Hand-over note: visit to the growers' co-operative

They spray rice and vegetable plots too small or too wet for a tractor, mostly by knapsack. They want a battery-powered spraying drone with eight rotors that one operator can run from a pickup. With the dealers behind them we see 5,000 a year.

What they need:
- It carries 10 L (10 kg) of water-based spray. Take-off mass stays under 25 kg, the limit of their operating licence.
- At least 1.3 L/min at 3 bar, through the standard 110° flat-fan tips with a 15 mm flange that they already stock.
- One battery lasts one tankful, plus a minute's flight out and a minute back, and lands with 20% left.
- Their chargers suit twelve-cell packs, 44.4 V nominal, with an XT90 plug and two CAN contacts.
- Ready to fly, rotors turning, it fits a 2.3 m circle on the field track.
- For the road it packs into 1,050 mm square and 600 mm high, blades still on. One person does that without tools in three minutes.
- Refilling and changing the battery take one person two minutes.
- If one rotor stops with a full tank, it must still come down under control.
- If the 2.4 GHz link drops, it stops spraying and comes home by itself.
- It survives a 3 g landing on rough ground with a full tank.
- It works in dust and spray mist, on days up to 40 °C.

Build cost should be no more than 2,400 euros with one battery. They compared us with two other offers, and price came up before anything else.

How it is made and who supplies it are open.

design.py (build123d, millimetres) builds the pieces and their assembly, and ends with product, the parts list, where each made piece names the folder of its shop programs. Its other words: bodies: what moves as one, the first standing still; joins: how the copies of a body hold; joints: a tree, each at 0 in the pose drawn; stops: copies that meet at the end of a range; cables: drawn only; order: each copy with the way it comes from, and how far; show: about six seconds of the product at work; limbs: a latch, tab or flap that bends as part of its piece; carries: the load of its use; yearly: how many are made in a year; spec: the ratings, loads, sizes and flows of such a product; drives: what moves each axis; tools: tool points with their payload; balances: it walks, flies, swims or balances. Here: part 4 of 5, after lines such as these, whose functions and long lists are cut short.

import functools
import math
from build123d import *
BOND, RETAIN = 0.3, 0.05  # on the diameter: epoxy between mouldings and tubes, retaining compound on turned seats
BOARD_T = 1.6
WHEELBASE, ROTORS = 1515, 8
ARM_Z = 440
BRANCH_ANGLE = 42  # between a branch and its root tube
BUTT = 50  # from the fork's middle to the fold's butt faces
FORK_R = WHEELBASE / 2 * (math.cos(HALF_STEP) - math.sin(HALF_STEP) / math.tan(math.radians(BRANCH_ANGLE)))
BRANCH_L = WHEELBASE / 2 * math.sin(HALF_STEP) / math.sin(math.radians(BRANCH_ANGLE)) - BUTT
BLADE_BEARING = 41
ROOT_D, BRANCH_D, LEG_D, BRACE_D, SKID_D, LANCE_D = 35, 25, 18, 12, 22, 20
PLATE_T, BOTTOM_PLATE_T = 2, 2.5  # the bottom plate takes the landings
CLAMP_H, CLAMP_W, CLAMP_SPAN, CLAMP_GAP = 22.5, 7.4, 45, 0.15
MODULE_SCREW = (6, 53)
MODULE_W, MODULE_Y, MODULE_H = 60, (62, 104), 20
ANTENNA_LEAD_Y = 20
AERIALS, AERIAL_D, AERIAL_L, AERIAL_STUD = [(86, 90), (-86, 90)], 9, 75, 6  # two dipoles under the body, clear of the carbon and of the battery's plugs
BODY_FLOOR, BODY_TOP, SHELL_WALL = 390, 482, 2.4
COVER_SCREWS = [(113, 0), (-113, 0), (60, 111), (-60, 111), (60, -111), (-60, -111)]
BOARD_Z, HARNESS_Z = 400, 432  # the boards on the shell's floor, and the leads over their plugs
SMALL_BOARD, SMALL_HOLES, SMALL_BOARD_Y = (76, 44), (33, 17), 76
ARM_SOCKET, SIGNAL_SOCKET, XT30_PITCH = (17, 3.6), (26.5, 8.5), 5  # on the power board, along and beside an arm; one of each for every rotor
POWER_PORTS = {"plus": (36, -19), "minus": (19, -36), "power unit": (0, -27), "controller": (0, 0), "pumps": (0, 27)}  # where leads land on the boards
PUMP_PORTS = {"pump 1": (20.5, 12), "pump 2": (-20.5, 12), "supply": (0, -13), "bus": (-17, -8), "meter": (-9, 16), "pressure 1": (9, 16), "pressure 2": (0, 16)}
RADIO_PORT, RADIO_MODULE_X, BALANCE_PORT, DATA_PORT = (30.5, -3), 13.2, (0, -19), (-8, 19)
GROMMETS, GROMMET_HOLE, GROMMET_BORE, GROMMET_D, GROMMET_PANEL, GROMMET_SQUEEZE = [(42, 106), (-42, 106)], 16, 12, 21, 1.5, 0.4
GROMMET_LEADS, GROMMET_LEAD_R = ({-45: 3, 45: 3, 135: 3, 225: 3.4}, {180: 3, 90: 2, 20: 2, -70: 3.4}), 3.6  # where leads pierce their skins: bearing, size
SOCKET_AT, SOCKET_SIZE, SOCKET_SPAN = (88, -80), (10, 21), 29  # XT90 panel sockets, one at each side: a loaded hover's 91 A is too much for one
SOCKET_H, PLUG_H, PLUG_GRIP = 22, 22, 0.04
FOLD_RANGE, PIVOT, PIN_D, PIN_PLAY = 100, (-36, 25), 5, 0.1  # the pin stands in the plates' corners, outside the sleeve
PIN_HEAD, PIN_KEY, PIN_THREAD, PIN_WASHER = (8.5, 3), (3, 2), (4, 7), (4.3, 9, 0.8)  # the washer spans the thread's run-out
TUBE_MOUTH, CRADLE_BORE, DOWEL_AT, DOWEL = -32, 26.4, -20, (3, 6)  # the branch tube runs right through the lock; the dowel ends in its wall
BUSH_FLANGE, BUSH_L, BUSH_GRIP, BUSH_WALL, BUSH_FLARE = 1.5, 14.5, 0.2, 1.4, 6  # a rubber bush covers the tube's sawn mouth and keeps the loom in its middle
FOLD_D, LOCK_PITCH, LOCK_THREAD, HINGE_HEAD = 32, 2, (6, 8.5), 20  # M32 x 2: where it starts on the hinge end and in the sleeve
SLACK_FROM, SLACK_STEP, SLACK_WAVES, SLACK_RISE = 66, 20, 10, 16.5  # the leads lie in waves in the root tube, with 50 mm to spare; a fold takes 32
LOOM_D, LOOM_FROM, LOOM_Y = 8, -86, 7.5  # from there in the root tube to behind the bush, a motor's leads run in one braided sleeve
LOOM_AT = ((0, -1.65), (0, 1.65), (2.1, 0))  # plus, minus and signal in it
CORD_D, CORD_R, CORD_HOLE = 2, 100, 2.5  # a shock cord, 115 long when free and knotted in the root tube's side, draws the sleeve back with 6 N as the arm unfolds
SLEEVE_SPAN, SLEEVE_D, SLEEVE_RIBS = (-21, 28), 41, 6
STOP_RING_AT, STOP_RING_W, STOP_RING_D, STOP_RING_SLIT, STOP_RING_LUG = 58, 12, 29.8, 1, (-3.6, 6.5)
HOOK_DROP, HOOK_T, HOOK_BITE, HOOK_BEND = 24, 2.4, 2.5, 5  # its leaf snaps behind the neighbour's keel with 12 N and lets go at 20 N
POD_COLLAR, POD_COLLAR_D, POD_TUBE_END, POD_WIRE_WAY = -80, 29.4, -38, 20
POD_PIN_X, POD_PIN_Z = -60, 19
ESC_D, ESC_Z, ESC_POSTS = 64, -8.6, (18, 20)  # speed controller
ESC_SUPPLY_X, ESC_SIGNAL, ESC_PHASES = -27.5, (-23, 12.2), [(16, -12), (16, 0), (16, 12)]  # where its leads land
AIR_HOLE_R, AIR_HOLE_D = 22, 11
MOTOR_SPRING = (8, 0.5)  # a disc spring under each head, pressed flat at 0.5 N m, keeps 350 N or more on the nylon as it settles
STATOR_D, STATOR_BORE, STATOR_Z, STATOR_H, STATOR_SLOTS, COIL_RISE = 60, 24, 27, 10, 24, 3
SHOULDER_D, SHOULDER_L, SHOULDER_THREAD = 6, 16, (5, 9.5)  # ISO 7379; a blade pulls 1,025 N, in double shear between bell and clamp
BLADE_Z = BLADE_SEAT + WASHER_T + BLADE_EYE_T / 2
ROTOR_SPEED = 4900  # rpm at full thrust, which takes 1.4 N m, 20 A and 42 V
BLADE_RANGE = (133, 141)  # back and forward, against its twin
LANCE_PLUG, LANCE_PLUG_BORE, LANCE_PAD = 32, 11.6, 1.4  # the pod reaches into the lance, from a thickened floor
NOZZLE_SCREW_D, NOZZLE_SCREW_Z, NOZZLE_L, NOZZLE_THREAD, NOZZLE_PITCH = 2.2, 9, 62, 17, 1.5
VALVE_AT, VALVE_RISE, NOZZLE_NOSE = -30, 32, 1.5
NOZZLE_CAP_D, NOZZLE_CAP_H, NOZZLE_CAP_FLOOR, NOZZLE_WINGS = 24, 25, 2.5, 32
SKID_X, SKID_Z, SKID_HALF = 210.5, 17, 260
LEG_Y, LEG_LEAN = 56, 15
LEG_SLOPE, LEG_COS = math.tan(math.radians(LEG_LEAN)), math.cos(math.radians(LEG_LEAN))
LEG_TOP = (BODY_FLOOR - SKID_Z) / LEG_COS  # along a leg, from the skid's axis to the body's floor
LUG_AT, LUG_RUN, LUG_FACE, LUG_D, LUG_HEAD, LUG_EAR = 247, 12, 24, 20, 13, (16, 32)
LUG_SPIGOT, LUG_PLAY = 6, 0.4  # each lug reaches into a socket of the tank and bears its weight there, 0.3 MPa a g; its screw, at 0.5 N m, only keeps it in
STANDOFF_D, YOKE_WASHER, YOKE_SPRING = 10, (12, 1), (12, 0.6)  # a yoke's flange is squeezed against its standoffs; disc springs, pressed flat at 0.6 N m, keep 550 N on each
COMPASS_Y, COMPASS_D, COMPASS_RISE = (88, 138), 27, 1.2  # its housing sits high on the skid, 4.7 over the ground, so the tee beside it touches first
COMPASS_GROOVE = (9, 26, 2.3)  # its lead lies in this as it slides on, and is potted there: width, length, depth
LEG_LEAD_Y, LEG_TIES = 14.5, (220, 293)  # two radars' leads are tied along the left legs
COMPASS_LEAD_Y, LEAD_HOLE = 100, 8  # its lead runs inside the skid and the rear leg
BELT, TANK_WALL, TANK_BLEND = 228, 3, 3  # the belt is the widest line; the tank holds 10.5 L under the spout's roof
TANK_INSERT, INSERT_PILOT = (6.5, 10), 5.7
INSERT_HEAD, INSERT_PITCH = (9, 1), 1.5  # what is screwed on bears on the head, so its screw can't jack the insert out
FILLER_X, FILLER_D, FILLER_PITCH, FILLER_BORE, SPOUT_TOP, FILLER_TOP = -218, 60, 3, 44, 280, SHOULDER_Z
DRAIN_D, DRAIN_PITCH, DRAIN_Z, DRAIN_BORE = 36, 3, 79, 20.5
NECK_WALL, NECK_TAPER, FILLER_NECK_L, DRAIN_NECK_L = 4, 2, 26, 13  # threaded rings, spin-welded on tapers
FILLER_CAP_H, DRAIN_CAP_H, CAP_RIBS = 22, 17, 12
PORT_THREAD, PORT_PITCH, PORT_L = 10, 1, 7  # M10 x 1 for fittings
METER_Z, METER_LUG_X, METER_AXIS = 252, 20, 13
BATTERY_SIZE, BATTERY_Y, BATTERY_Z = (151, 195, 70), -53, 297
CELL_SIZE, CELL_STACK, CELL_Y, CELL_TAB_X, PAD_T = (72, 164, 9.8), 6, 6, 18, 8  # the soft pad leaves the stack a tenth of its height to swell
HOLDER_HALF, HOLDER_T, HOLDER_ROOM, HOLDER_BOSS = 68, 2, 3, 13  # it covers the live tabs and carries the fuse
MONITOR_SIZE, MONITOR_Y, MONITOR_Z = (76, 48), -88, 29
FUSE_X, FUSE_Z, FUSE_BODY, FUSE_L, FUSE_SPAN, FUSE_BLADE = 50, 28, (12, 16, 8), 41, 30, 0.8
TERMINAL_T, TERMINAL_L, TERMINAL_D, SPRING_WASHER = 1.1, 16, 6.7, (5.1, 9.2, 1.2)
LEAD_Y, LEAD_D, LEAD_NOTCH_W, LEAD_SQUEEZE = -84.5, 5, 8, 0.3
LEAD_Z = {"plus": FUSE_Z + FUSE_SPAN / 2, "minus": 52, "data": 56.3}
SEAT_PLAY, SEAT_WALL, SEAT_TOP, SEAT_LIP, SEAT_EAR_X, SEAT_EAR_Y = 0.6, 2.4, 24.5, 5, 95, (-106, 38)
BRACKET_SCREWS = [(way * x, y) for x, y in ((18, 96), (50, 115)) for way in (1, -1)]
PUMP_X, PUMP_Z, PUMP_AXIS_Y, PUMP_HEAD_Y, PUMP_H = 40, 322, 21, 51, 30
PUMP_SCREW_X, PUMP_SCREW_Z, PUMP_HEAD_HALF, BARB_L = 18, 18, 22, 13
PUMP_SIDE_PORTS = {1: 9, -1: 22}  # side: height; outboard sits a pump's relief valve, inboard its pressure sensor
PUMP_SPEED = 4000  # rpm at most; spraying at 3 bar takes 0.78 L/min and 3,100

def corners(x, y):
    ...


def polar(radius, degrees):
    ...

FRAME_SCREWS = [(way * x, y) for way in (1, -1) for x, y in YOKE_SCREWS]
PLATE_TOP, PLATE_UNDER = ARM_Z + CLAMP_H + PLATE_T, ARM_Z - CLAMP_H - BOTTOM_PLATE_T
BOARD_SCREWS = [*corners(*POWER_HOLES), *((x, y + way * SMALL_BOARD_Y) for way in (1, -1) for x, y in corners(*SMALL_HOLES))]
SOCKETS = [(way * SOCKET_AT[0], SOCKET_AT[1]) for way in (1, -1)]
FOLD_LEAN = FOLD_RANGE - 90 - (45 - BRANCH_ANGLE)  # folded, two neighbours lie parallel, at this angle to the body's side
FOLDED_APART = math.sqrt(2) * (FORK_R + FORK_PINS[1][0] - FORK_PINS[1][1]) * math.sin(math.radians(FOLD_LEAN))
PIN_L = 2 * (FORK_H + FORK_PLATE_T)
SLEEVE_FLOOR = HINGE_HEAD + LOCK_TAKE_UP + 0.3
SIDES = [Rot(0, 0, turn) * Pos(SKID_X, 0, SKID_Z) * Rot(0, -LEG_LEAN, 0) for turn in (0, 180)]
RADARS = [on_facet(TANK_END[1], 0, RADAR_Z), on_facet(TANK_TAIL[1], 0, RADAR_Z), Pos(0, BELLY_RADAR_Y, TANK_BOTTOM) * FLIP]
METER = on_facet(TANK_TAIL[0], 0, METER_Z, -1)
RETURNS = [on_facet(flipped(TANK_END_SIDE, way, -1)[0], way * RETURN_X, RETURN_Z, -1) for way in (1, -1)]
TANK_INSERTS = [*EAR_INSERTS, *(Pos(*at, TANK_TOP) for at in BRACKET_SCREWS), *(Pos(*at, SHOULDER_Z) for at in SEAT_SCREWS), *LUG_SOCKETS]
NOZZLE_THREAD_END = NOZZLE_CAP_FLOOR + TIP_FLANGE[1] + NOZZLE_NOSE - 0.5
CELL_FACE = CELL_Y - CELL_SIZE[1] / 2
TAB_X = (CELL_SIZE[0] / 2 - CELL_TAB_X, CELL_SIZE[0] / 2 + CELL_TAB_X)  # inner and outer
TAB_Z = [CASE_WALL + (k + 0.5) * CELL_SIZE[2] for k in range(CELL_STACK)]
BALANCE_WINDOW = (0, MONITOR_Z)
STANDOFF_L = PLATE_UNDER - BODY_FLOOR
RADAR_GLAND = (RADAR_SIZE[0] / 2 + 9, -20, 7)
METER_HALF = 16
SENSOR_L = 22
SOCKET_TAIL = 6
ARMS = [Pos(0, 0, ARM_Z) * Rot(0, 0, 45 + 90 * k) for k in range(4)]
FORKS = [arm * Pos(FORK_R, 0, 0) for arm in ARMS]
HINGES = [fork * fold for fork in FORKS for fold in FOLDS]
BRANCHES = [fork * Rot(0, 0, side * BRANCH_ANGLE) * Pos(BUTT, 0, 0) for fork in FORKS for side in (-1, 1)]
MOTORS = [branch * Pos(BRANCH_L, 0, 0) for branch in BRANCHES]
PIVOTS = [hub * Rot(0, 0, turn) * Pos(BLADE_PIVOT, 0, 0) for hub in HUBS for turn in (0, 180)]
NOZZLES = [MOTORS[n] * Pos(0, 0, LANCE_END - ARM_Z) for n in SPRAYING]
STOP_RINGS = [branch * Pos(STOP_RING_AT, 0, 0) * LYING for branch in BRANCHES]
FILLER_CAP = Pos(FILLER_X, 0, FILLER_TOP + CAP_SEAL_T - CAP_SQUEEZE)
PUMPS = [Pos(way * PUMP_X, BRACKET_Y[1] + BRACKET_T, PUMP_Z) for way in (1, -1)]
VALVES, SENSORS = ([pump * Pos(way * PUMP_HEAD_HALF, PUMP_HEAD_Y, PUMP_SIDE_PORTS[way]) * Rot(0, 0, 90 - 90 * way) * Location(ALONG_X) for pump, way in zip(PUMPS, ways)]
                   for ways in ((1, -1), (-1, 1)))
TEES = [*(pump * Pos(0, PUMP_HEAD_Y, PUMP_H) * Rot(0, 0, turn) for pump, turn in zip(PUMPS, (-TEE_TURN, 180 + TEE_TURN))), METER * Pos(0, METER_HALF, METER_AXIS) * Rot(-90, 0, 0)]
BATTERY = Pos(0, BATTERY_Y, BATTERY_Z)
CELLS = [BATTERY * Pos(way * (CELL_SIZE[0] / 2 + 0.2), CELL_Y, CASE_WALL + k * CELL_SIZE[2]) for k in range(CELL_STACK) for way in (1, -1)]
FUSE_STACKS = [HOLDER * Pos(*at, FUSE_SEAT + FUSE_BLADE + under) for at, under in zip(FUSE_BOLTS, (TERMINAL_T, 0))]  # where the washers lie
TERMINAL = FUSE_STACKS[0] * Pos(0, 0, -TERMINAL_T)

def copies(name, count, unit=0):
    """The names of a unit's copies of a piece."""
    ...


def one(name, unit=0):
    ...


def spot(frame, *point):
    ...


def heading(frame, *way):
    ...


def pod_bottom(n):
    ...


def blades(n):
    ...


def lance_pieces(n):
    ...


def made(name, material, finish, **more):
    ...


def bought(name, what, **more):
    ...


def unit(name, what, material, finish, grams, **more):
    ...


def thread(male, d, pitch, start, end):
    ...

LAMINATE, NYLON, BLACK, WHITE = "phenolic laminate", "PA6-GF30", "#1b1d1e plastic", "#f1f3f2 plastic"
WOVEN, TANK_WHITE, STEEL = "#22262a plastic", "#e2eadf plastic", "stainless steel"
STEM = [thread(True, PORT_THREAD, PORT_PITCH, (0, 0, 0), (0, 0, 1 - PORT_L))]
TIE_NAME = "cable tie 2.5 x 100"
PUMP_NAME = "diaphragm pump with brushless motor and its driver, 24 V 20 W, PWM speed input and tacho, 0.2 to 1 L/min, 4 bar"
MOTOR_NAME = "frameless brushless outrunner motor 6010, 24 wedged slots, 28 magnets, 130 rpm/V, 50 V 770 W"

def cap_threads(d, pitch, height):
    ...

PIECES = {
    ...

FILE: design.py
    **made("Hinge pin", "stainless steel 304", STEEL, threads=[thread(True, PIN_THREAD[0], 0.7, (0, 0, -PIN_L - PIN_THREAD[1]), (0, 0, -PIN_L - 0.7))]),
    **made("Hinge end", NYLON, BLACK, threads=[thread(True, FOLD_D, LOCK_PITCH, (HINGE_HEAD, 0, 0), (LOCK_THREAD[0], 0, 0))]),
    **made("Lock sleeve", NYLON, BLACK, threads=[thread(False, FOLD_D, LOCK_PITCH, (0, 0, LOCK_THREAD[1]), (0, 0, SLEEVE_FLOOR - 1.5 * LOCK_PITCH))]),
    **made("Pod top", NYLON, BLACK), **made("Pod bottom", NYLON, BLACK), **made("Lance pod bottom", NYLON, BLACK),
    **made("Pod gasket", "foam", "black foam"), **made("Motor plate", "aluminium 5052-H32", "aluminium"),
    **made("Lens", "PC", "#f6c3b4 plastic"), **made("Vent ring", NYLON, "#e2482a plastic"),
    **made("Motor base", "aluminium A380", "aluminium"), **made("Motor bell", "aluminium A380", "black paint"), **made("Motor shaft", "stainless steel 304", STEEL),
    **made("Anticlockwise blade", NYLON, "#2b2f31 plastic"), **made("Clockwise blade", NYLON, "#2b2f31 plastic"),
    **made("Blade clamp", "aluminium 6061-T6", "black anodised"),
    **made("Nozzle cap", "acetal (POM)", "#d9772e plastic", threads=[thread(False, NOZZLE_THREAD, NOZZLE_PITCH, (0, 0, NOZZLE_CAP_H), (0, 0, NOZZLE_THREAD_END))]),
    **made("Leg yoke", NYLON, BLACK), **made("Skid tee", NYLON, BLACK), **made("Brace tee", NYLON, BLACK), **made("Tank lug", NYLON, BLACK),
    **made("Skid sleeve", "rubber EPDM", "black rubber"),
    **made("Tank", "HDPE", TANK_WHITE),
    **made("Filler neck", "HDPE", TANK_WHITE, threads=[thread(True, FILLER_D, FILLER_PITCH, (0, 0, 0), (0, 0, -FILLER_NECK_L))]),
    **made("Drain neck", "HDPE", TANK_WHITE, threads=[thread(True, DRAIN_D, DRAIN_PITCH, (0, 0, 0), (0, 0, -DRAIN_NECK_L))]),
    **made("Filler cap", "PP", "#2c3330 plastic", threads=cap_threads(FILLER_D, FILLER_PITCH, FILLER_CAP_H)),
    **made("Drain cap", "PP", WHITE, threads=cap_threads(DRAIN_D, DRAIN_PITCH, DRAIN_CAP_H)),
    **made("Filler seal", "rubber EPDM", "black rubber"), **made("Drain seal", "rubber EPDM", "black rubber"),
    **made("Pump bracket", "aluminium 5052-H32", "black anodised"),
    **made("Battery seat", NYLON, BLACK), **made("Battery case", "PC-ABS V0", "#2a2f2d plastic"), **made("Battery lid", "PC-ABS V0", "#2a2f2d plastic"),
    **made("Battery pad", "foam", "black foam"), **made("Gauge window", "PC", "#35b54a plastic"), **made("Gauge button", "rubber EPDM", "#3f7a4a rubber"),
    **made("Tab holder", "PBT-GF30 V0", BLACK), **made("Lid gasket", "foam", "black foam"), **made("Lead grommet", "rubber EPDM", "black rubber"),
    **{name: {"bought": size, "finish": STEEL} for size, names in {
        "ISO4762 M3x8": ("Deck screw", "Post screw", "Module screw", "Locating screw"),
        "ISO4762 M3x12": ("Pinch screw",), "ISO4762 M3x35": ("Clamp screw",),
        "ISO4762 M3x50": ("Fork bolt",), "ISO4762 M3x55": ("Clip bolt",), "ISO4762 M4x12": ("Frame screw",), "ISO4762 M4x50": ("Lug screw",),
        "ISO7380 M3x10": ("Pump screw",), "ISO7380 M4x10": ("Bracket screw", "Ear screw"), "ISO7380 M4x16": ("Seat screw",), "ISO4017 M5x8": ("Fuse screw",),
        "ISO10511 M3": ("Fork nut",), "ISO10511 M4": ("Hinge nut",), "ISO7089 M4": ("Hinge washer", "Lug washer"), "ISO4032 M5": ("Fuse nut",), "ISO4032 M6": ("Aerial nut",),
        "ISO2338 3x6": ("Tube dowel",), "TAPPING 2.2x6.5": ("Nozzle screw",), "TAPPING 2.9x13": ("Pod screw",), "TAPPING 2.9x16": ("Collar screw",),
        "TAPPING 2.9x9.5": ("Cover screw", "Grille screw", "Board screw", "Socket screw", "Pod locating screw", "Plate screw", "Ring screw", "Lid screw"),
        "BEARING 698": ("Bearing outer ring", "Bearing inner ring")}.items() for name in names},
    **bought("Blade washer", "NYLON M6"), **bought("Drag ring", "ORING 29x2"),
    **unit("Insert", "headed self-tapping insert for plastics M4 x 10, outside thread 6.5, head 9 x 1, for a 5.7 hole", "brass", "brass", 1.8,
           threads=[thread(False, 4, 0.7, (0, 0, 0), (0, 0, -TANK_INSERT[1])), thread(True, TANK_INSERT[0], -INSERT_PITCH, (0, 0, -INSERT_HEAD[1]), (0, 0, -TANK_INSERT[1]))]),
    **unit("Motor screw", "socket head screw M3 x 10 with captive disc spring 8 x 3.2 x 0.5, free height 0.7, 460 N when flat", "stainless steel 304", STEEL, 1.1,
           threads=[thread(True, 3, 0.5, (0, 0, 0), (0, 0, MOTOR_SPRING[1] - 10))]),
    **unit("Yoke screw", "button head screw M4 x 16 with captive disc spring 12 x 4.2 x 0.6, free height 1, 690 N when flat", "stainless steel 304", STEEL, 2.3,
           threads=[thread(True, 4, 0.7, (0, 0, 0), (0, 0, YOKE_SPRING[1] - 16))]),
    **unit("Tank grommet", "top-hat tank grommet for a 12 mm hole, 12 x 8, 3 mm wall", "rubber EPDM", "black rubber", 1),
    **unit("Yoke washer", "large washer ISO 7093 M4, 12 x 1", "stainless steel 304", STEEL, 0.8),
    **unit("Fuse washer", "spring lock washer M5, DIN 127 B, 5.1 x 9.2 x 1.2", "stainless spring steel 301", STEEL, 0.4),
    **unit("Ring terminal", "crimp ring terminal DIN 46234 5-10, M5, 10 mm2", "copper", "tin", 2.3),
    **unit("Standoff", "aluminium round spacer M4 x 25, threaded, outside 10", "aluminium 6061-T6", "aluminium", 4.6,
           threads=[thread(False, 4, 0.7, (0, 0, 0), (0, 0, STANDOFF_L))]),
    **unit("Circlip", "shaft circlip DIN 471 8 x 0.8, groove 7.6 x 0.9", "stainless spring steel 301", STEEL, 0.2, flexible=True),
    **unit("Shim", "precision shim washer 8 x 11 x 0.5", "stainless spring steel 301", STEEL, 0.2),

    **unit("Wave washer", "light wave spring washer 6.4 x 12 x 0.2, free height 1.2, 20 N at 0.5", "stainless spring steel 301", STEEL, 0.1, flexible=True),
    **unit("Blade screw", "shoulder screw 6 x 16, M5, ISO 7379, 12.9, with locking patch", "alloy steel 12.9", "blackened steel", 7.3,
           threads=[thread(True, SHOULDER_THREAD[0], 0.8, (0, 0, -2.4), (0, 0, -SHOULDER_THREAD[1]))]),
    **unit("Frame post", "aluminium round spacer M3 x 45, threaded, outside 6", "aluminium 6061-T6", "black anodised", 2.6,
           threads=[thread(False, 3, 0.5, (0, 0, 0), (0, 0, 2 * CLAMP_H))]),
    **unit("Left grommet", "push-in membrane grommet 16 x 12 x 1.5, pierced for four leads", "rubber EPDM", "black rubber", 1.5),
    **unit("Right grommet", "push-in membrane grommet 16 x 12 x 1.5, pierced for two leads of 2 mm and two larger", "rubber EPDM", "black rubber", 1.5),
    **unit("Hose clip", "nylon P-clip for 6 mm, M3", "PA6", BLACK, 0.6),
    **{key: tie for name in ("Loom tie", "Leg tie", "Harness tie", "Pack tie") for key, tie in unit(name, TIE_NAME, "PA6", BLACK, 0.2).items()},
    **unit("Stator", MOTOR_NAME, "copper on silicon steel", "copper", 138),
    **unit("Magnet ring", MOTOR_NAME, "steel", "blackened steel", 60),
    **unit("Flight controller", "flight controller with inertial unit, two barometers and return-to-home failsafe, 9 V 5 W", "aluminium", "aluminium", 85,
           threads=[thread(False, 3, 0.5, (*at, 0), (*at, -7)) for at in corners(*MODULE_SCREW)[:2]]),
    **unit("Power unit", "power management unit, 12S in, 9 V 5 A out, with CAN hub", "aluminium", "aluminium", 65,
           threads=[thread(False, 3, 0.5, (*at, 0), (*at, -7)) for at in corners(*MODULE_SCREW)[:2]]),
    **unit("Antenna", "satellite positioning module with patch antenna, CAN", "ABS", WHITE, 45),
    **unit("Aerial", "2.4 GHz dipole aerial, 2 dBi, 75 mm, M6 stud, with U.FL lead", "TPU", BLACK, 7, threads=[thread(True, AERIAL_STUD, 1, (0, 0, 9), (0, 0, 0))]),
    **unit("Compass", "three-axis compass module for a 22 mm tube, with a groove for its lead, CAN", "ABS", BLACK, 16),
    **unit("Radar", "24 GHz radar altimeter, 9 V 1.5 W, IP67, CAN", "PC", "#16201a plastic", 99),
    **unit("Flow meter", "turbine flow meter 0.3 to 3 L/min, 5 V", "acetal (POM)", BLACK, 35,
           threads=[thread(False, PORT_THREAD, PORT_PITCH, (0, METER_HALF, METER_AXIS), (0, METER_HALF - PORT_L - 1, METER_AXIS))]),
    **unit("Pump", PUMP_NAME, "PA6-GF30", BLACK, 190, threads=[
        *(thread(False, 3, 0.5, (x, 0, PUMP_SCREW_Z), (x, 9, PUMP_SCREW_Z)) for x in (PUMP_SCREW_X, -PUMP_SCREW_X)),
        thread(False, PORT_THREAD, PORT_PITCH, (0, PUMP_HEAD_Y, PUMP_H), (0, PUMP_HEAD_Y, PUMP_H - PORT_L - 1)),
        *(thread(False, PORT_THREAD, PORT_PITCH, (way * PUMP_HEAD_HALF, PUMP_HEAD_Y, z), (way * (PUMP_HEAD_HALF - PORT_L - 1), PUMP_HEAD_Y, z)) for way, z in PUMP_SIDE_PORTS.items())]),
    **unit("Pump rotor", PUMP_NAME, "steel", "black anodised", 50),
    **unit("Tee fitting", "push-in branch tee M10x1 with O-ring, 6 mm tube, swivelling", "acetal (POM)", BLACK, 10, threads=STEM),
    **unit("Drain elbow", "push-in elbow M10x1 with O-ring, 8 mm tube, swivelling", "acetal (POM)", WHITE, 10, threads=STEM),
    **unit("Return elbow", "elbow with a barbed 8.6 mm stem for a tank grommet, push-in for 6 mm tube", "acetal (POM)", WHITE, 6),
    **unit("Tank vent", "membrane breather plug M10x1 with O-ring", "PP", BLACK, 2, threads=STEM),
    **unit("Bleed valve", "bleed and relief valve M10x1 with O-ring, 4 bar", "PP", TANK_WHITE, 28, threads=STEM),
    **unit("Pressure sensor", "pressure sensor 0 to 6 bar, M10x1 with O-ring, 5 V", "stainless steel 316", STEEL, 22, threads=STEM),
    **unit("Strainer", "suction strainer, 50 mesh, 19 mm, flanged", "PP", "#8d9aa5 plastic", 4),
    **unit("Nozzle body", "spray nozzle body with seat gasket and anti-drip valve, 0.7 bar, whose knob bleeds the line; for a 20 mm lance", "acetal (POM)", BLACK, 36,
           threads=[thread(True, NOZZLE_THREAD, NOZZLE_PITCH, (0, 0, NOZZLE_NOSE - NOZZLE_L), (0, 0, 22 - NOZZLE_L))]),
    **unit("Spray tip", "flat fan spray tip 110-01 with flats, 0.39 L/min at 3 bar", "acetal (POM)", "#d9772e plastic", 2),
    **unit("Cell", "lithium polymer pouch cell 3.7 V 12 Ah, 20 C, 9.8 x 72 x 164", "aluminium laminate", "aluminium", 280),
    **unit("Fuse", "bolt-down strip fuse 150 A 58 V, 41 x 12 x 8", "PA6", BLACK, 6),
    **unit("Battery strap", "hook-and-loop strap 25 x 520", "fabric", "#3b423e fabric", 14),
    **unit("Battery socket", "XT90 panel socket with two signal contacts, 90 A, 180 A peak", "PA6", "#2b3a40 plastic", 12),
    **unit("Battery plug", "XT90 anti-spark plug with two signal contacts, 90 A, 180 A peak", "PA6", "#d8b21c plastic", 10),
}

UP, DOWN = [0, 0, 1], [0, 0, -1]
UNLOCKED = 360 * (STOP_RING_AT - SLEEVE_SPAN[1]) / LOCK_PITCH
ROAD_FOLD, ROAD_BLADES = (FOLD_RANGE - 2 * FOLD_LEAN, FOLD_RANGE), -25  # folded, a fork's branches lie beside their neighbours', hooked to them, with their blades turned clear


def blades_parked(n, turns=0):
    """Both blades folded side by side, pointing back along their branch."""
    bearing = 45 + 90 * (n // 2) + (BRANCH_ANGLE if n % 2 else -BRANCH_ANGLE) + 90 + ROAD_BLADES - BLADE_BEARING
    return {f"rotor {n + 1}": 360 * turns + (-bearing if n % 2 else bearing) % 360, f"blade {n + 1}a": 90, f"blade {n + 1}b": -90}


BODIES, JOINTS, STOPS, DRIVES, JOINS, LIMBS = {"frame": []}, [], [], [], [], []
for n in range(ROTORS):
    fork, branch, rotor, sleeve = one("Fork", n // 2), f"branch {n + 1}", f"rotor {n + 1}", f"sleeve {n + 1}"
    outer, inner = copies("Bearing outer ring", 2, n), copies("Bearing inner ring", 2, n)
    BODIES[branch] = [*(one(name, n) for name in ("Hinge end", "Tube dowel", "Loom bush", "Loom tie", "Drag ring", "Branch tube", "Stop ring", "Ring screw", "Pod top", "Lens", "Speed controller",
                                                  "Pod locating screw", "Vent ring", "Motor plate", "Motor base", "Stator")),
                      pod_bottom(n), *copies("Pod gasket", 2, n), *copies("Collar screw", 4, n), *copies("Pod screw", 2, n), *copies("Motor screw", 4, n), *outer, *lance_pieces(n)]
    BODIES[sleeve] = [one("Lock sleeve", n)]
    BODIES[rotor] = [*(one(name, n) for name in ("Motor shaft", "Shim", "Circlip", "Motor bell", "Magnet ring", "Blade clamp")), *inner,
                     *copies("Blade washer", 2, n), *copies("Wave washer", 2, n), *copies("Blade screw", 2, n)]
    JOINTS += [
        {"name": f"fold {n + 1}", "type": "hinge", "on": "frame", "moves": branch, "at": spot(HINGES[n], *PIVOT, 0), "axis": heading(HINGES[n], *UP),
         "range": [0, FOLD_RANGE], "after": {f"lock {n + 1}": UNLOCKED, **blades_parked(n), **blades_parked((n + (1 if n % 2 else -1)) % ROTORS)},
         "holds_by": [one("Lock sleeve", n), fork]},
        {"name": f"lock {n + 1}", "type": "screw", "on": branch, "moves": sleeve, "at": spot(BRANCHES[n], 0, 0, 0), "axis": heading(BRANCHES[n], 1, 0, 0),
         "pitch": LOCK_PITCH, "range": [0, UNLOCKED], "comes_out": True},
        {"name": rotor, "type": "hinge", "on": branch, "moves": rotor, "at": spot(MOTORS[n], 0, 0, STATOR_Z), "axis": DOWN if n % 2 else UP}]
    STOPS += [{"joint": f"fold {n + 1}", "at": at, "between": [one("Hinge end", n), fork]} for at in (0, FOLD_RANGE)]
    LIMBS.append({"name": f"hook {n + 1}", "of": one("Stop ring", n), "box": [[-HOOK_DROP - 1, STOP_RING_LUG[1] + 3, -1], [-STOP_RING_D / 2 - 1, FOLDED_APART, STOP_RING_W + 1]],
                  "at": spot(STOP_RINGS[n], HOOK_T / 2 - HOOK_DROP, STOP_RING_LUG[1] + 3, STOP_RING_W / 2), "axis": heading(STOP_RINGS[n], *UP), "range": [0, HOOK_BEND]})
    DRIVES.append({"joint": rotor, "by": [one("Stator", n), one("Magnet ring", n)], "rated": 1.0, "peak": 1.4, "speed": ROTOR_SPEED * 6, "brake": False})
    for j, name in enumerate(blades(n)):
        BODIES[f"blade {n + 1}{'ab'[j]}"] = [name]
        JOINTS.append({"name": f"blade {n + 1}{'ab'[j]}", "type": "hinge", "on": rotor, "moves": f"blade {n + 1}{'ab'[j]}", "at": spot(PIVOTS[2 * n + j], 0, 0, BLADE_Z),
                       "axis": UP, "range": [-BLADE_RANGE[n % 2], BLADE_RANGE[1 - n % 2]], "holds_by": [one("Wave washer", 2 * n + j), name]})
    JOINS += [[one("Hinge end", n), one("Branch tube", n), "glue"], [one("Tube dowel", n), one("Hinge end", n), "press"], [one("Loom bush", n), one("Branch tube", n), "glue"],
              [one("Fold seal", n), fork, "glue"], [one("Drag ring", n), one("Hinge end", n), "press"],  # stretched on
              *([name, one("Branch tube", n), "clamp"] for name in (one("Stop ring", n), one("Pod top", n), pod_bottom(n))),
              *([name, pod_bottom(n), "glue"] for name in copies("Pod gasket", 2, n)), [one("Lens", n), pod_bottom(n), "glue"], [one("Stator", n), one("Motor base", n), "glue"],
              [one("Magnet ring", n), one("Motor bell", n), "glue"], [one("Motor shaft", n), one("Motor bell", n), "press"],
              *([name, one("Motor base", n), "press"] for name in outer),  # a light fit against the land, secured with retaining compound
              *([name, one("Motor shaft", n), "press"] for name in inner)]  # a j5 push fit, held along the shaft by bell and circlip
for k in range(4):
    JOINS += [[one("Fork", k), one("Root tube", k), "glue"],
              *([one(half, k), one("Root tube", k), "clamp"] for half in ("Upper clamp", "Lower clamp")),
              [one("Lance", k), one("Lance pod bottom", k), "glue"],
              [one("Skid tee", k), one("Skid", k // 2), "glue"], [one("Skid tee", k), one("Leg", k), "glue"], [one("Leg", k), one("Leg yoke", k // 2), "glue"],
              [one("Brace tee", k), one("Leg", k), "glue"], [one("Brace tee", k), one("Leg brace", k // 2), "glue"],
              [one("Skid sleeve", k), one("Skid", k // 2), "press"]]  # stretched on
for k in range(2):
    BODIES[f"pump {k + 1}"] = [one("Pump rotor", k)]
    JOINTS.append({"name": f"pump {k + 1}", "type": "hinge", "on": "frame", "moves": f"pump {k + 1}", "at": spot(PUMPS[k], 0, PUMP_AXIS_Y, PUMP_H), "axis": UP})
    DRIVES.append({"joint": f"pump {k + 1}", "by": [one("Pump", k), one("Pump rotor", k)], "rated": 0.035, "peak": 0.08, "speed": PUMP_SPEED * 6, "brake": False})
    JOINS += [[one("Compass", k), one("Skid", k), "glue"], *([name, one("Leg", k), "tie"] for name in copies("Leg tie", len(LEG_TIES), k))]
BODIES["filler cap"] = ["Filler cap-1", "Filler seal-1", "Tank vent-1"]
JOINTS.append({"name": "filler cap", "type": "screw", "on": "frame", "moves": "filler cap", "at": spot(FILLER_CAP, 0, 0, 0), "axis": UP, "pitch": FILLER_PITCH,
               "range": [0, 7 * 360], "comes_out": True})
JOINS += [*(["Tank-1", name, "weld"] for name in ("Filler neck-1", "Drain neck-1")),  # spin welds
          *([name, "Lower shell-1", "glue"] for name in (*copies("Cover gasket", 3), "Tail gasket-1", *copies("Pillar pad", len(FRAME_SCREWS)))),
          *([name, "Tab holder-1", "press"] for name in copies("Fuse screw", 2)),
          *([one("Tank grommet", k), name, "press"] for k in range(2) for name in ("Tank-1", one("Return elbow", k))),
          *([one("Cell", k), one("Cell", k - 2) if k > 1 else "Battery case-1", "glue"] for k in range(len(CELLS))),  # double-sided tape
          *(["Tab holder-1", name, "glue"] for name in copies("Cell", 2, 2)), ["Battery pad-1", one("Cell", len(CELLS) - 1), "glue"],
          *([name, "Battery case-1", "glue"] for name in ("Gauge button-1", "Lead grommet-1")), ["Lid gasket-1", "Battery lid-1", "glue"],
          ["Gauge window-1", "Battery case-1", "glue"], ["Antenna-1", "Top plate-1", "glue"],
          ["Battery strap-1", "Battery lid-1", "tie"], ["Battery strap-1", "Battery seat-1", "tie"],  # closed by hook and loop
          *([one("Battery plug", k), one("Battery socket", k), "press"] for k in range(2)),  # its sprung contacts hold it, and it is pulled by hand
          ["Strainer-1", "Drain seal-1", "press"], ["Filler seal-1", "Filler cap-1", "press"], ["Drain seal-1", "Drain cap-1", "press"]]  # pushed in by hand


def put(names, way=None, travel=30, **more):
    return {"put": [names] if isinstance(names, str) else names, **({"from": way, "travel": travel} if way else {}), **more}


def group(name, steps, way, travel):
    return [{"group": name, "steps": steps}, put(f"@{name}", way, travel)]


def branch_steps(n):
    out = heading(BRANCHES[n], 1, 0, 0)
    lower_bearing, upper_bearing = map(list, zip(copies("Bearing outer ring", 2, n), copies("Bearing inner ring", 2, n)))
    rotor = [put(one("Motor bell", n)), put(one("Motor shaft", n), UP, 45), put(one("Magnet ring", n), DOWN, 35)]
    motor = [put(one("Motor base", n)), put(upper_bearing, UP, 15), put(one("Stator", n), UP, 25),
             *group(f"rotor {n + 1}", rotor, UP, 35),  # a tube anvil reaches up through the empty lower seat and backs the upper inner ring
             put(lower_bearing, DOWN, 15),  # one flat ram on both rings, with the shaft's head on an anvil and the base held by its tapped feet
             put(one("Shim", n), DOWN, 10), put(one("Circlip", n), DOWN, 10), put(one("Vent ring", n), DOWN, 20),
             put(one("Pod top", n), DOWN, 25), put(one("Motor plate", n), DOWN, 35), put(copies("Motor screw", 4, n), DOWN, 35),
             put(one("Speed controller", n), DOWN, 20)]  # soldered to the motor on the bench; the loom plugs into it
    base = [put(pod_bottom(n)), put(one("Lens", n), UP, 15), put(copies("Pod gasket", 2, n), UP, 10)]
    boom = [put(one("Hinge end", n)), put(one("Drag ring", n), out, 25), put(one("Branch tube", n), out, 60), put(one("Tube dowel", n), heading(HINGES[n], 0, 1, 0), 45),
            put(one("Loom bush", n), heading(BRANCHES[n], -1, 0, 0), 20), put(one("Loom tie", n), in_place="tied")]
    return [put(one("Fold seal", n), out, 40), *group(f"boom {n + 1}", boom, out, 55), put(one("Hinge pin", n), UP, 60), put(one("Hinge washer", n), DOWN, 15), put(one("Hinge nut", n), DOWN, 15),
            put(one("Lock sleeve", n), out, 380), put(one("Stop ring", n), out, 295), put(one("Ring screw", n), heading(STOP_RINGS[n], 0, -1, 0), 15),
            *group(f"motor {n + 1}", motor, UP, 30), put(one("Pod locating screw", n), UP, 15),
            *group(f"pod base {n + 1}", base, DOWN, 30), put(copies("Collar screw", 4, n) + copies("Pod screw", 2, n), DOWN, 30)]


def arm_steps(k):
    out = heading(ARMS[k], 1, 0, 0)
    plates = [step for j, way in enumerate((UP, DOWN)) for step in (put(one("Fork plate", 2 * k + j), way, 10), put(copies("Plate screw", 2, 2 * k + j), way, 15))]
    return [put(one("Root tube", k)), put(one("Root collar", k), out, 245), put(one("Fork", k), out, 45), *plates,
            put([one("Fork bolt", k), one("Clip bolt", k)], UP, 60), put(one("Hose clip", k), DOWN, 15), put(copies("Fork nut", 2, k), DOWN, 15),
            *branch_steps(2 * k), *branch_steps(2 * k + 1)]


def gear_steps(k):
    side = SIDES[k]
    up, down, along = heading(side, *UP), heading(side, *DOWN), [heading(side, 0, way, 0) for way in (1, -1)]
    legs, tees, braces, sleeves = (copies(name, 2, k) for name in ("Leg", "Skid tee", "Brace tee", "Skid sleeve"))
    brace = [put(one("Leg brace", k)), *(put(name, way, 25) for name, way in zip(braces, along))]
    yoke = [put(one("Leg yoke", k)), put(copies("Standoff", 4, k), UP, 15), put(copies("Yoke washer", 4, k), DOWN, 25), put(copies("Yoke screw", 4, k), DOWN, 40)]
    return [put(one("Skid", k)), *(put(name, way, 235) for name, way in zip(tees, along)), put(one("Compass", k), [0, 1, 0], 185),
            *(put(name, way, 125) for name, way in zip(sleeves, along)), put(legs, up, 40), *group(f"brace {k + 1}", brace, up, 215),
            put(copies("Tank lug", 2, k), up, 155), *group(f"yoke {k + 1}", yoke, up, 45)]


def tank_steps():
    out = lambda at: heading(at, *UP)
    drain = [put("Drain cap-1"), put("Drain seal-1", UP, 20), put("Strainer-1", UP, 25), put("Drain elbow-1", DOWN, 15)]
    filler = [put("Filler cap-1"), put("Filler seal-1", DOWN, 25), put("Tank vent-1", UP, 15)]
    pumps = [put("Pump bracket-1")]
    for k in range(2):
        pump = [put([one("Pump", k), one("Pump rotor", k)]), put(one("Tee fitting", k), UP, 40), put(one("Bleed valve", k), out(VALVES[k]), 15), put(one("Pressure sensor", k), out(SENSORS[k]), 15)]
        pumps += group(f"pump {k + 1}", pump, [0, 1, 0], 70)
    pumps.append(put(copies("Pump screw", 4), [0, -1, 0], 15))
    steps = [put("Tank-1"), *(put(one("Insert", k), out(at), 12) for k, at in enumerate(TANK_INSERTS)),
             put("Filler neck-1", UP, 35), put("Drain neck-1", DOWN, 25), *(put(one(name, k), out(at), 20) for name in ("Tank grommet", "Return elbow") for k, at in enumerate(RETURNS))]
    for k, (name, at) in enumerate(zip([*copies("Radar", 3), "Flow meter-1"], [*RADARS, METER])):
        steps += [put(name, out(at), 50), put(copies("Ear screw", 2, k), out(at), 50)]
    steps += [put("Tee fitting-3", heading(TEES[2], *UP), 20), *group("drain", drain, DOWN, 45), *group("filler", filler, UP, 30), put("Battery seat-1", UP, 40),
              put(copies("Seat screw", 4), UP, 20), *group("pumps", pumps, UP, 40), put(copies("Bracket screw", len(BRACKET_SCREWS)), UP, 70)]
    for k, side in enumerate(SIDES):
        away = heading(side, 1, 0, 0)
        steps += [{"group": f"gear {k + 1}", "steps": gear_steps(k)}, put(f"@gear {k + 1}", path=[[(LUG_SPIGOT + 2) * v for v in away], [220 * (1 - 2 * k), 0, 0]]),
                  put(copies("Lug washer", 2, k), away, 15), put(copies("Lug screw", 2, k), away, 60)]
    return steps


def order():
    nose = [0, -1, 0]
    deck = [put("Top plate-1"), put(["Flight controller-1", "Power unit-1"], DOWN, 20), put(copies("Module screw", 4), UP, 15), put("Antenna-1", UP, 15)]
    shell = [put("Lower shell-1"), put(["Power board-1", "Pump board-1", "Radio board-1"], UP, 70), put(copies("Board screw", len(BOARD_SCREWS)), UP, 70),
             put(copies("Aerial", 2), DOWN, 15), put(copies("Aerial nut", 2), UP, 60),
             put(["Left grommet-1", "Right grommet-1"], DOWN, 15), put(copies("Battery socket", 2), DOWN, 15), put(copies("Socket screw", 4), DOWN, 30),
             put([*copies("Cover gasket", 3), "Tail gasket-1"], UP, 20), put(copies("Pillar pad", len(FRAME_SCREWS)), UP, 35),
             *(put(name, nose, 25) for name in ("Filter felt-1", "Filter foam-1", "Filter mesh-1", "Grille-1")), put(copies("Grille screw", 2), nose, 20)]
    core = [*(put(copies("Cell", 2, k), UP, 15) for k in range(CELL_STACK)), put("Tab holder-1", nose, 15),  # its tabs are joined and its fuse bolted outside the case
            *(put(names, nose, 20) for names in (copies("Fuse screw", 2), "Fuse-1", "Ring terminal-1", copies("Fuse washer", 2), copies("Fuse nut", 2)))]
    battery = [put("Battery case-1"), put("Gauge window-1", nose, 10), *group("core", core, UP, 65), put("Monitor board-1", UP, 60), put("Gauge button-1", nose, 15),
               put("Lead grommet-1", UP, 25), put("Pack tie-1", in_place="tied"), put("Battery pad-1", UP, 10),
               *group("lid", [put("Battery lid-1"), put("Lid gasket-1", DOWN, 10)], UP, 15), put(copies("Lid screw", 4), UP, 20)]
    steps = [put("Bottom plate-1"), put(copies("Lower clamp", 4) + copies("Frame post", 4), UP, 10), put(copies("Deck screw", 16) + copies("Post screw", 4), DOWN, 15)]
    for k in range(4):
        steps += group(f"arm {k + 1}", arm_steps(k), UP, 60)
    steps += [put(copies("Upper clamp", 4), UP, 30), put(copies("Locating screw", 4) + copies("Pinch screw", 8), UP, 30), *group("shell", shell, DOWN, 70),
              *group("undercarriage", tank_steps(), DOWN, 40), put(copies("Frame screw", 8), UP, 60),
              put(copies("Leg tie", 2 * len(LEG_TIES)) + copies("Harness tie", 2), in_place="tied"),  # the harness is plugged in from above, before the top plate closes it
              *group("deck", deck, UP, 50), put(copies("Clamp screw", 16) + copies("Post screw", 4, 1), UP, 45),
              put("Top cover-1", UP, 50), put(copies("Cover screw", len(COVER_SCREWS)), UP, 45)]
    for k, at in enumerate(NOZZLES):
        lance = [put(one("Lance", k)), put(one("Nozzle body", k), DOWN, 45), put(one("Nozzle screw", k), heading(at, 1, 0, 0), 15), put(one("Spray tip", k), DOWN, 10),
                 put(one("Nozzle cap", k), DOWN, 35)]
        steps += group(f"lance {k + 1}", lance, DOWN, LANCE_PLUG + 5)
    steps += [put(copies("Blade washer", 16), UP, 10), put([name for n in range(ROTORS) for name in blades(n)], UP, 25), put(copies("Wave washer", 16), UP, 10),
              put(copies("Blade clamp", 8), UP, 10), put(copies("Blade screw", 16), UP, 25)]
    lift = SEAT_LIP + 1
    return [*steps, {"group": "battery", "steps": battery}, put("@battery", path=[[0, 0, lift], [0, -260, 0]]), put("Battery strap-1", in_place="tied"),
            put(copies("Battery plug", 2), DOWN, 14)]


def via(frame, *points, body="frame"):
    return [(body, (frame * Pos(*point)).position) for point in points]


def cable(d, finish, *stretches, bend=4):
    """Straight runs from corner to corner, bent at a radius of so many diameters where there is room."""
    bodies, points = zip(*(corner for stretch in stretches for corner in stretch))
    runs = [b - a for a, b in zip(points, points[1:])]
    turns = [0, *(math.tan(math.radians(a.get_angle(b)) / 2) for a, b in zip(runs, runs[1:])), 0]
    room = [run.length / max(a + b, 1e-6) for run, a, b in zip(runs, turns, turns[1:])]
    marks = [(bodies[0], points[0], runs[0])]
    for k in range(1, len(runs)):
        reach = turns[k] * min(bend * d, room[k - 1], room[k])
        marks += [(bodies[k], points[k] + run.normalized() * reach * way, run) for run, way in ((runs[k - 1], -1), (runs[k], 1))]
    marks.append((bodies[-1], points[-1], runs[-1]))
    marks = [mark for mark, after in zip(marks, [*marks[1:], None]) if not after or (after[1] - mark[1]).length > 0.5]
    return {"d": d, "finish": finish, "through": [[body, [round(v, 2) for v in at], [round(v, 4) for v in way.normalized()]] for body, at, way in marks]}


RED, DARK, GREY, HOSE = "#b3261e rubber", "black rubber", "grey rubber", "#14181a rubber"
POWER_WIRE, PHASE_WIRE, SIGNAL_WIRE, BUS_WIRE, PUMP_WIRE = 3.2, 2.6, 2, 3, 3.4  # 14 AWG, 16 AWG, and sheathed leads; the battery's are 8 AWG
HERE, PUMP_BOARD, BOARD_TOP, UNDER_PLATE = Pos(), Pos(0, SMALL_BOARD_Y, 0), BOARD_Z + BOARD_T, PLATE_UNDER - 5


def waves(start, step, count, rise, y, z):
    shares = [0, 0.65, *[1] * (count - 2), 0.65, 0]
    return [(start + k * step, y, z + rise * share * (-1) ** k) for k, share in enumerate(shares)]


def motor_cables(n):
    """From the power board along the root tube, in their sleeve past the fork's bolts and through the fold, to their plugs in the pod; the phases rise to the coils."""
    side, branch, board, esc = 1 if n % 2 else -1, f"branch {n + 1}", BOARD_TOP - ARM_Z, ESC_Z + BOARD_T
    (r, beside), pole = ARM_SOCKET, XT30_PITCH / 2
    cores = [(POWER_WIRE, RED, (r + pole, beside), (6, -4), [(POD_PIN_X, -pole, esc + pole), (ESC_SUPPLY_X, -pole, esc + pole)]),
             (POWER_WIRE, DARK, (r - pole, beside), (6, 4), [(POD_PIN_X, pole, esc + pole), (ESC_SUPPLY_X, pole, esc + pole)]),
             (SIGNAL_WIRE, GREY, SIGNAL_SOCKET, (8.6, 0), [(POD_TUBE_END + 3, 4, 6), (*ESC_SIGNAL, 6), (*ESC_SIGNAL, esc)])]

    def fold(y, z):
        return (via(FORKS[n // 2], (LOOM_FROM, side * (LOOM_Y + y), z)) + via(BRANCHES[n], (LOOM_Y / math.sin(math.radians(BRANCH_ANGLE)) - BUTT + 0.4 * y, side * y, z))
                + via(BRANCHES[n], (TUBE_MOUTH + BUSH_L + 8, side * y, z), body=branch))

    beside_loom = LOOM_Y + (LOOM_D + CORD_D) / 2
    cord = via(ARMS[n // 2], (CORD_R, side * (ROOT_D / 2 + 1), 0), (CORD_R, side * beside_loom, 0), (FORK_R + LOOM_FROM + 4, side * beside_loom, 0))
    cables = [cable(LOOM_D, "black fabric", fold(0, 0), bend=1.6), cable(CORD_D, "black fabric", cord, bend=1.5)]
    for (d, finish, (x, off), (y, z), plug), (out, up) in zip(cores, LOOM_AT):
        root = via(ARMS[n // 2], (x, side * off, board), (x, side * off, z), *waves(SLACK_FROM, SLACK_STEP, SLACK_WAVES, SLACK_RISE, side * y, z)[:-1])
        spare = waves(BRANCH_L / 2, SLACK_STEP - 4, 6, 6, side * 1.5 * out, up)  # lets the plugs out of the tube's mouth
        cables.append(cable(d, finish, root, fold(out, up), via(BRANCHES[n], *spare, body=branch), via(MOTORS[n], *plug, body=branch), bend=3.2))
    for x, y in ESC_PHASES:
        hole = (AIR_HOLE_R, y * 0.25)
        cables.append(cable(PHASE_WIRE, DARK, via(MOTORS[n], (x, y, esc), (x, y, esc + 3), (*hole, 9), (*hole, STATOR_Z - COIL_RISE), body=branch)))
    return cables


def to_module(way, x):
    """Under the flight controller (-1) or the power unit (1), and round into a socket on its outer face."""
    face, high = way * MODULE_Y[1], PLATE_TOP - PLATE_T - MODULE_H / 2
    return via(HERE, (x, face + way * 12, HARNESS_Z), (x, face + way * 12, high), (x, face, high))


def battery_cables():
    """Behind the holder, tabs join the cells in series."""
    links = [((way * TAB_X[1 - k % 2], TAB_Z[k]), (way * TAB_X[1 - k % 2], TAB_Z[k + 1])) for way in (1, -1) for k in range(CELL_STACK - 1)]
    links.append(((TAB_X[0], TAB_Z[-1]), (-TAB_X[0], TAB_Z[-1])))
    bow, front = CELL_FACE - HOLDER_ROOM + 0.8, CELL_FACE - HOLDER_ROOM - HOLDER_T
    cables = [cable(1, "copper", via(BATTERY, (xa, CELL_FACE, za), (xa, bow, za), (xb, bow, zb), (xb, CELL_FACE, zb))) for (xa, za), (xb, zb) in links]
    cables.append(cable(1, "copper", via(BATTERY, (TAB_X[0], CELL_FACE, TAB_Z[0]), (TAB_X[0], front - 2, TAB_Z[0]), (FUSE_X - 9, front - 2, TAB_Z[0] + 2)), via(FUSE_STACKS[1], (-4.8, -2, 0.5))))
    behind, wall = front - LEAD_D / 2 - 0.2, BATTERY_SIZE[0] / 2
    starts = {"plus": via(TERMINAL, (TERMINAL_L - 1, 0, TERMINAL_T - TERMINAL_D / 2)),
              "minus": via(BATTERY, (-TAB_X[0], behind, TAB_Z[0] + 2), (-TAB_X[0], behind, 22), (24, behind, LEAD_Z["minus"]), (FUSE_X + 4, behind, LEAD_Z["minus"])),
              "data": via(BATTERY, (DATA_PORT[0], MONITOR_Y + 2, MONITOR_Z + DATA_PORT[1]), (DATA_PORT[0] + 12, behind - 1, LEAD_Z["data"]))}
    plug, floor, over = (SOCKET_AT[0], SOCKET_AT[1] - SOCKET_SIZE[1] / 2 - 1), BODY_FLOOR - SOCKET_H - PLUG_H, BOARD_TOP + LEAD_D / 2
    across = {"plus": [(99, -152, 352), (84, -140, 372), (-84, -126, 372)], "minus": [(84, -120, 372), (-84, -118, 372)]}  # over the lid
    for name, d, finish, rise in (("plus", LEAD_D, RED, 4), ("minus", LEAD_D, DARK, 11), ("data", SIGNAL_WIRE, GREY, 16)):
        out = via(BATTERY, (wall - 6, LEAD_Y, LEAD_Z[name]), (wall + 24, LEAD_Y, LEAD_Z[name]))
        cables.append(cable(d, finish, starts[name], out, via(HERE, (plug[0], plug[1] - 10, floor + rise), (*plug, floor + rise)), bend=3.2))
        if name in across:  # outside the case each power lead forks in a crimped, sealed splice; up to there both branches are drawn as one
            cables.append(cable(d, finish, starts[name], out, via(HERE, *across[name], (-plug[0], plug[1] - 10, floor + rise), (-plug[0], plug[1], floor + rise)), bend=3.2))
    cables.append(cable(1, "copper", via(BATTERY, (-TAB_X[0], CELL_FACE, TAB_Z[0]), (-TAB_X[0], behind, TAB_Z[0]))))
    for name, finish, pole, turn in (("plus", RED, 1, (62, -58)), ("minus", DARK, -1, (48, -53))):
        tail = (SOCKET_AT[1] + pole * 5.5, BODY_FLOOR + SOCKET_TAIL + LEAD_D / 2)
        run = [(SOCKET_AT[0], *tail), (66 + 4 * pole, tail[0], over), (*turn, over), (*POWER_PORTS[name], over)]
        cables += [cable(LEAD_D, finish, via(HERE, *((way * x, y, z) for x, y, z in run))) for way in (1, -1)]
    data = [via(HERE, (*at, BODY_FLOOR + SOCKET_TAIL), (*at, UNDER_PLATE), (way * 24, -88, UNDER_PLATE), (way * 24, -92, HARNESS_Z)) + to_module(-1, way * 24)
            for at, way in zip(SOCKETS, (1, -1))]
    balance = via(BATTERY, (BALANCE_WINDOW[0], CELL_FACE, BALANCE_WINDOW[1]), (BALANCE_WINDOW[0], MONITOR_Y + 2, BALANCE_WINDOW[1]), (BALANCE_PORT[0], MONITOR_Y + 2, MONITOR_Z + BALANCE_PORT[1]))
    return [*cables, *(cable(SIGNAL_WIRE, GREY, lead) for lead in data), cable(BUS_WIRE, GREY, balance)]

def from_socket(board, at):
    return via(board, (*at, BOARD_TOP), (*at, HARNESS_Z))


def body_cables():
    under, inner, radio = PLATE_TOP - PLATE_T - MODULE_H, MODULE_Y[0], Pos(0, -SMALL_BOARD_Y, 0)
    aerials = [via(HERE, (*at, BODY_FLOOR + 9), (*at, UNDER_PLATE), (way * 52, 50, UNDER_PLATE), (way * 52, -44, UNDER_PLATE)) for at, way in zip(AERIALS, (1, -1))]
    return [cable(BUS_WIRE, RED, from_socket(HERE, POWER_PORTS["power unit"]), via(HERE, (-4.5, 0, HARNESS_Z), (-4.5, 56, HARNESS_Z)), to_module(1, -12), bend=3.2),
            cable(BUS_WIRE, GREY, from_socket(HERE, POWER_PORTS["controller"]), via(HERE, (4.5, -27, HARNESS_Z)), to_module(-1, 4.5), bend=3.2),
            cable(BUS_WIRE, GREY, via(HERE, (3, inner, under + 5), (3, -inner, under + 5))),
            cable(SIGNAL_WIRE, DARK, via(HERE, (0, ANTENNA_LEAD_Y, PLATE_TOP), (0, ANTENNA_LEAD_Y, under + 10), (0, inner, under + 10))),
            cable(BUS_WIRE, RED, from_socket(HERE, POWER_PORTS["pumps"]), from_socket(PUMP_BOARD, PUMP_PORTS["supply"])[::-1], bend=3.2),
            cable(BUS_WIRE, GREY, from_socket(PUMP_BOARD, PUMP_PORTS["bus"]), to_module(1, -18), bend=3.2),
            *(cable(SIGNAL_WIRE, finish, from_socket(radio * Pos(0, off, 0), RADIO_PORT), to_module(-1, 16 - 2 * off)) for finish, off in ((RED, -1.2), (DARK, 1.2))),
            *(cable(1.2, DARK, start, via(radio, (way * RADIO_MODULE_X, 12, UNDER_PLATE), (way * RADIO_MODULE_X, 12, BOARD_TOP + 3))) for start, way in zip(aerials, (1, -1)))]


def beside_leg(way, *heights):
    return via(HERE, *((SKID_X - (z - SKID_Z) * LEG_SLOPE, way * (LEG_Y + LEG_LEAD_Y), z) for z in heights))


def up_grommet(k, bearing, top=HARNESS_Z):
    at = Pos(*GROMMETS[k], 0) * Pos(*polar(GROMMET_LEAD_R, bearing), 0)
    return via(at, (0, 0, 372), (0, 0, top))


def tank_cables():
    """They enter the body through its two grommets, but for the compasses', which come up inside the rear legs."""
    port = lambda name: from_socket(PUMP_BOARD, PUMP_PORTS[name])[::-1]
    hub = lambda bearing, x: up_grommet(0, bearing, UNDER_PLATE) + to_module(1, x)
    glands = [via(radar, RADAR_GLAND, (RADAR_GLAND[0] + reach, *RADAR_GLAND[1:])) for radar, reach in zip(RADARS, (16, 24, 22))]
    cables = [
        cable(BUS_WIRE, DARK, glands[0], via(HERE, (66, -120, 116), (68, -36, 86), (110, -45, 146)), beside_leg(-1, 186, 328), via(HERE, (106, -62, 338), (104, 62, 346), (66, 80, 352)),
              hub(-45, 15), bend=8),
        cable(BUS_WIRE, DARK, glands[1], via(HERE, (74, 178, BELT), (72, 156, 298), (74, 112, 330)), hub(135, 5), bend=8),
        cable(BUS_WIRE, DARK, glands[2], via(HERE, (78, -22, 88), (85, 22, 98), (104, 22, 140)), beside_leg(1, 174, 330), via(HERE, (96, 108, 346)), hub(45, 10), bend=8),
        cable(BUS_WIRE, DARK, via(METER, (13, 10, 16), (30, 10, 16)), via(HERE, (-72, 160, 296), (-74, 112, 330)), up_grommet(1, 180), port("meter"), bend=6)]
    for k, (way, bearing) in enumerate(((1, 20), (-1, 90))):
        sensor = via(SENSORS[k], (0, 0, SENSOR_L), (0, 0, SENSOR_L + 7), (12 * way, 0, SENSOR_L + 7), (24 * way, 0, SENSOR_L))
        cables.append(cable(SIGNAL_WIRE, DARK, sensor, via(HERE, (-4 * way, 136, 360)), up_grommet(1, bearing), port(f"pressure {k + 1}"), bend=3.2))
        cables.append(cable(PUMP_WIRE, DARK, via(PUMPS[k], (way * 21, 5, PUMP_H), (way * 21, 5, PUMP_H + 14)), up_grommet(k, 225 if way > 0 else -70), port(f"pump {k + 1}"), bend=3.2))
        rear, groove = SIDES[k] * Rot(0, 0, 90 - 90 * way), (SKID_D + BOND + COMPASS_GROOVE[2]) / 2
        cables.append(cable(SIGNAL_WIRE, DARK, via(rear, (0, COMPASS_Y[0] + COMPASS_GROOVE[1], groove), (0, COMPASS_LEAD_Y, groove), (0, COMPASS_LEAD_Y - 4, 0), (0, LEG_Y, 0),
                                                   (0, LEG_Y, 40), (0, LEG_Y + 4.5, LUG_AT - 30), (0, LEG_Y + 4.5, LUG_AT + 30), (0, LEG_Y, LEG_TOP - 40), (0, LEG_Y, LEG_TOP + 20)),
                            via(HERE, (way * 56, 97, UNDER_PLATE), (way * 28, 99, UNDER_PLATE)), to_module(1, way * 25)))
    return cables
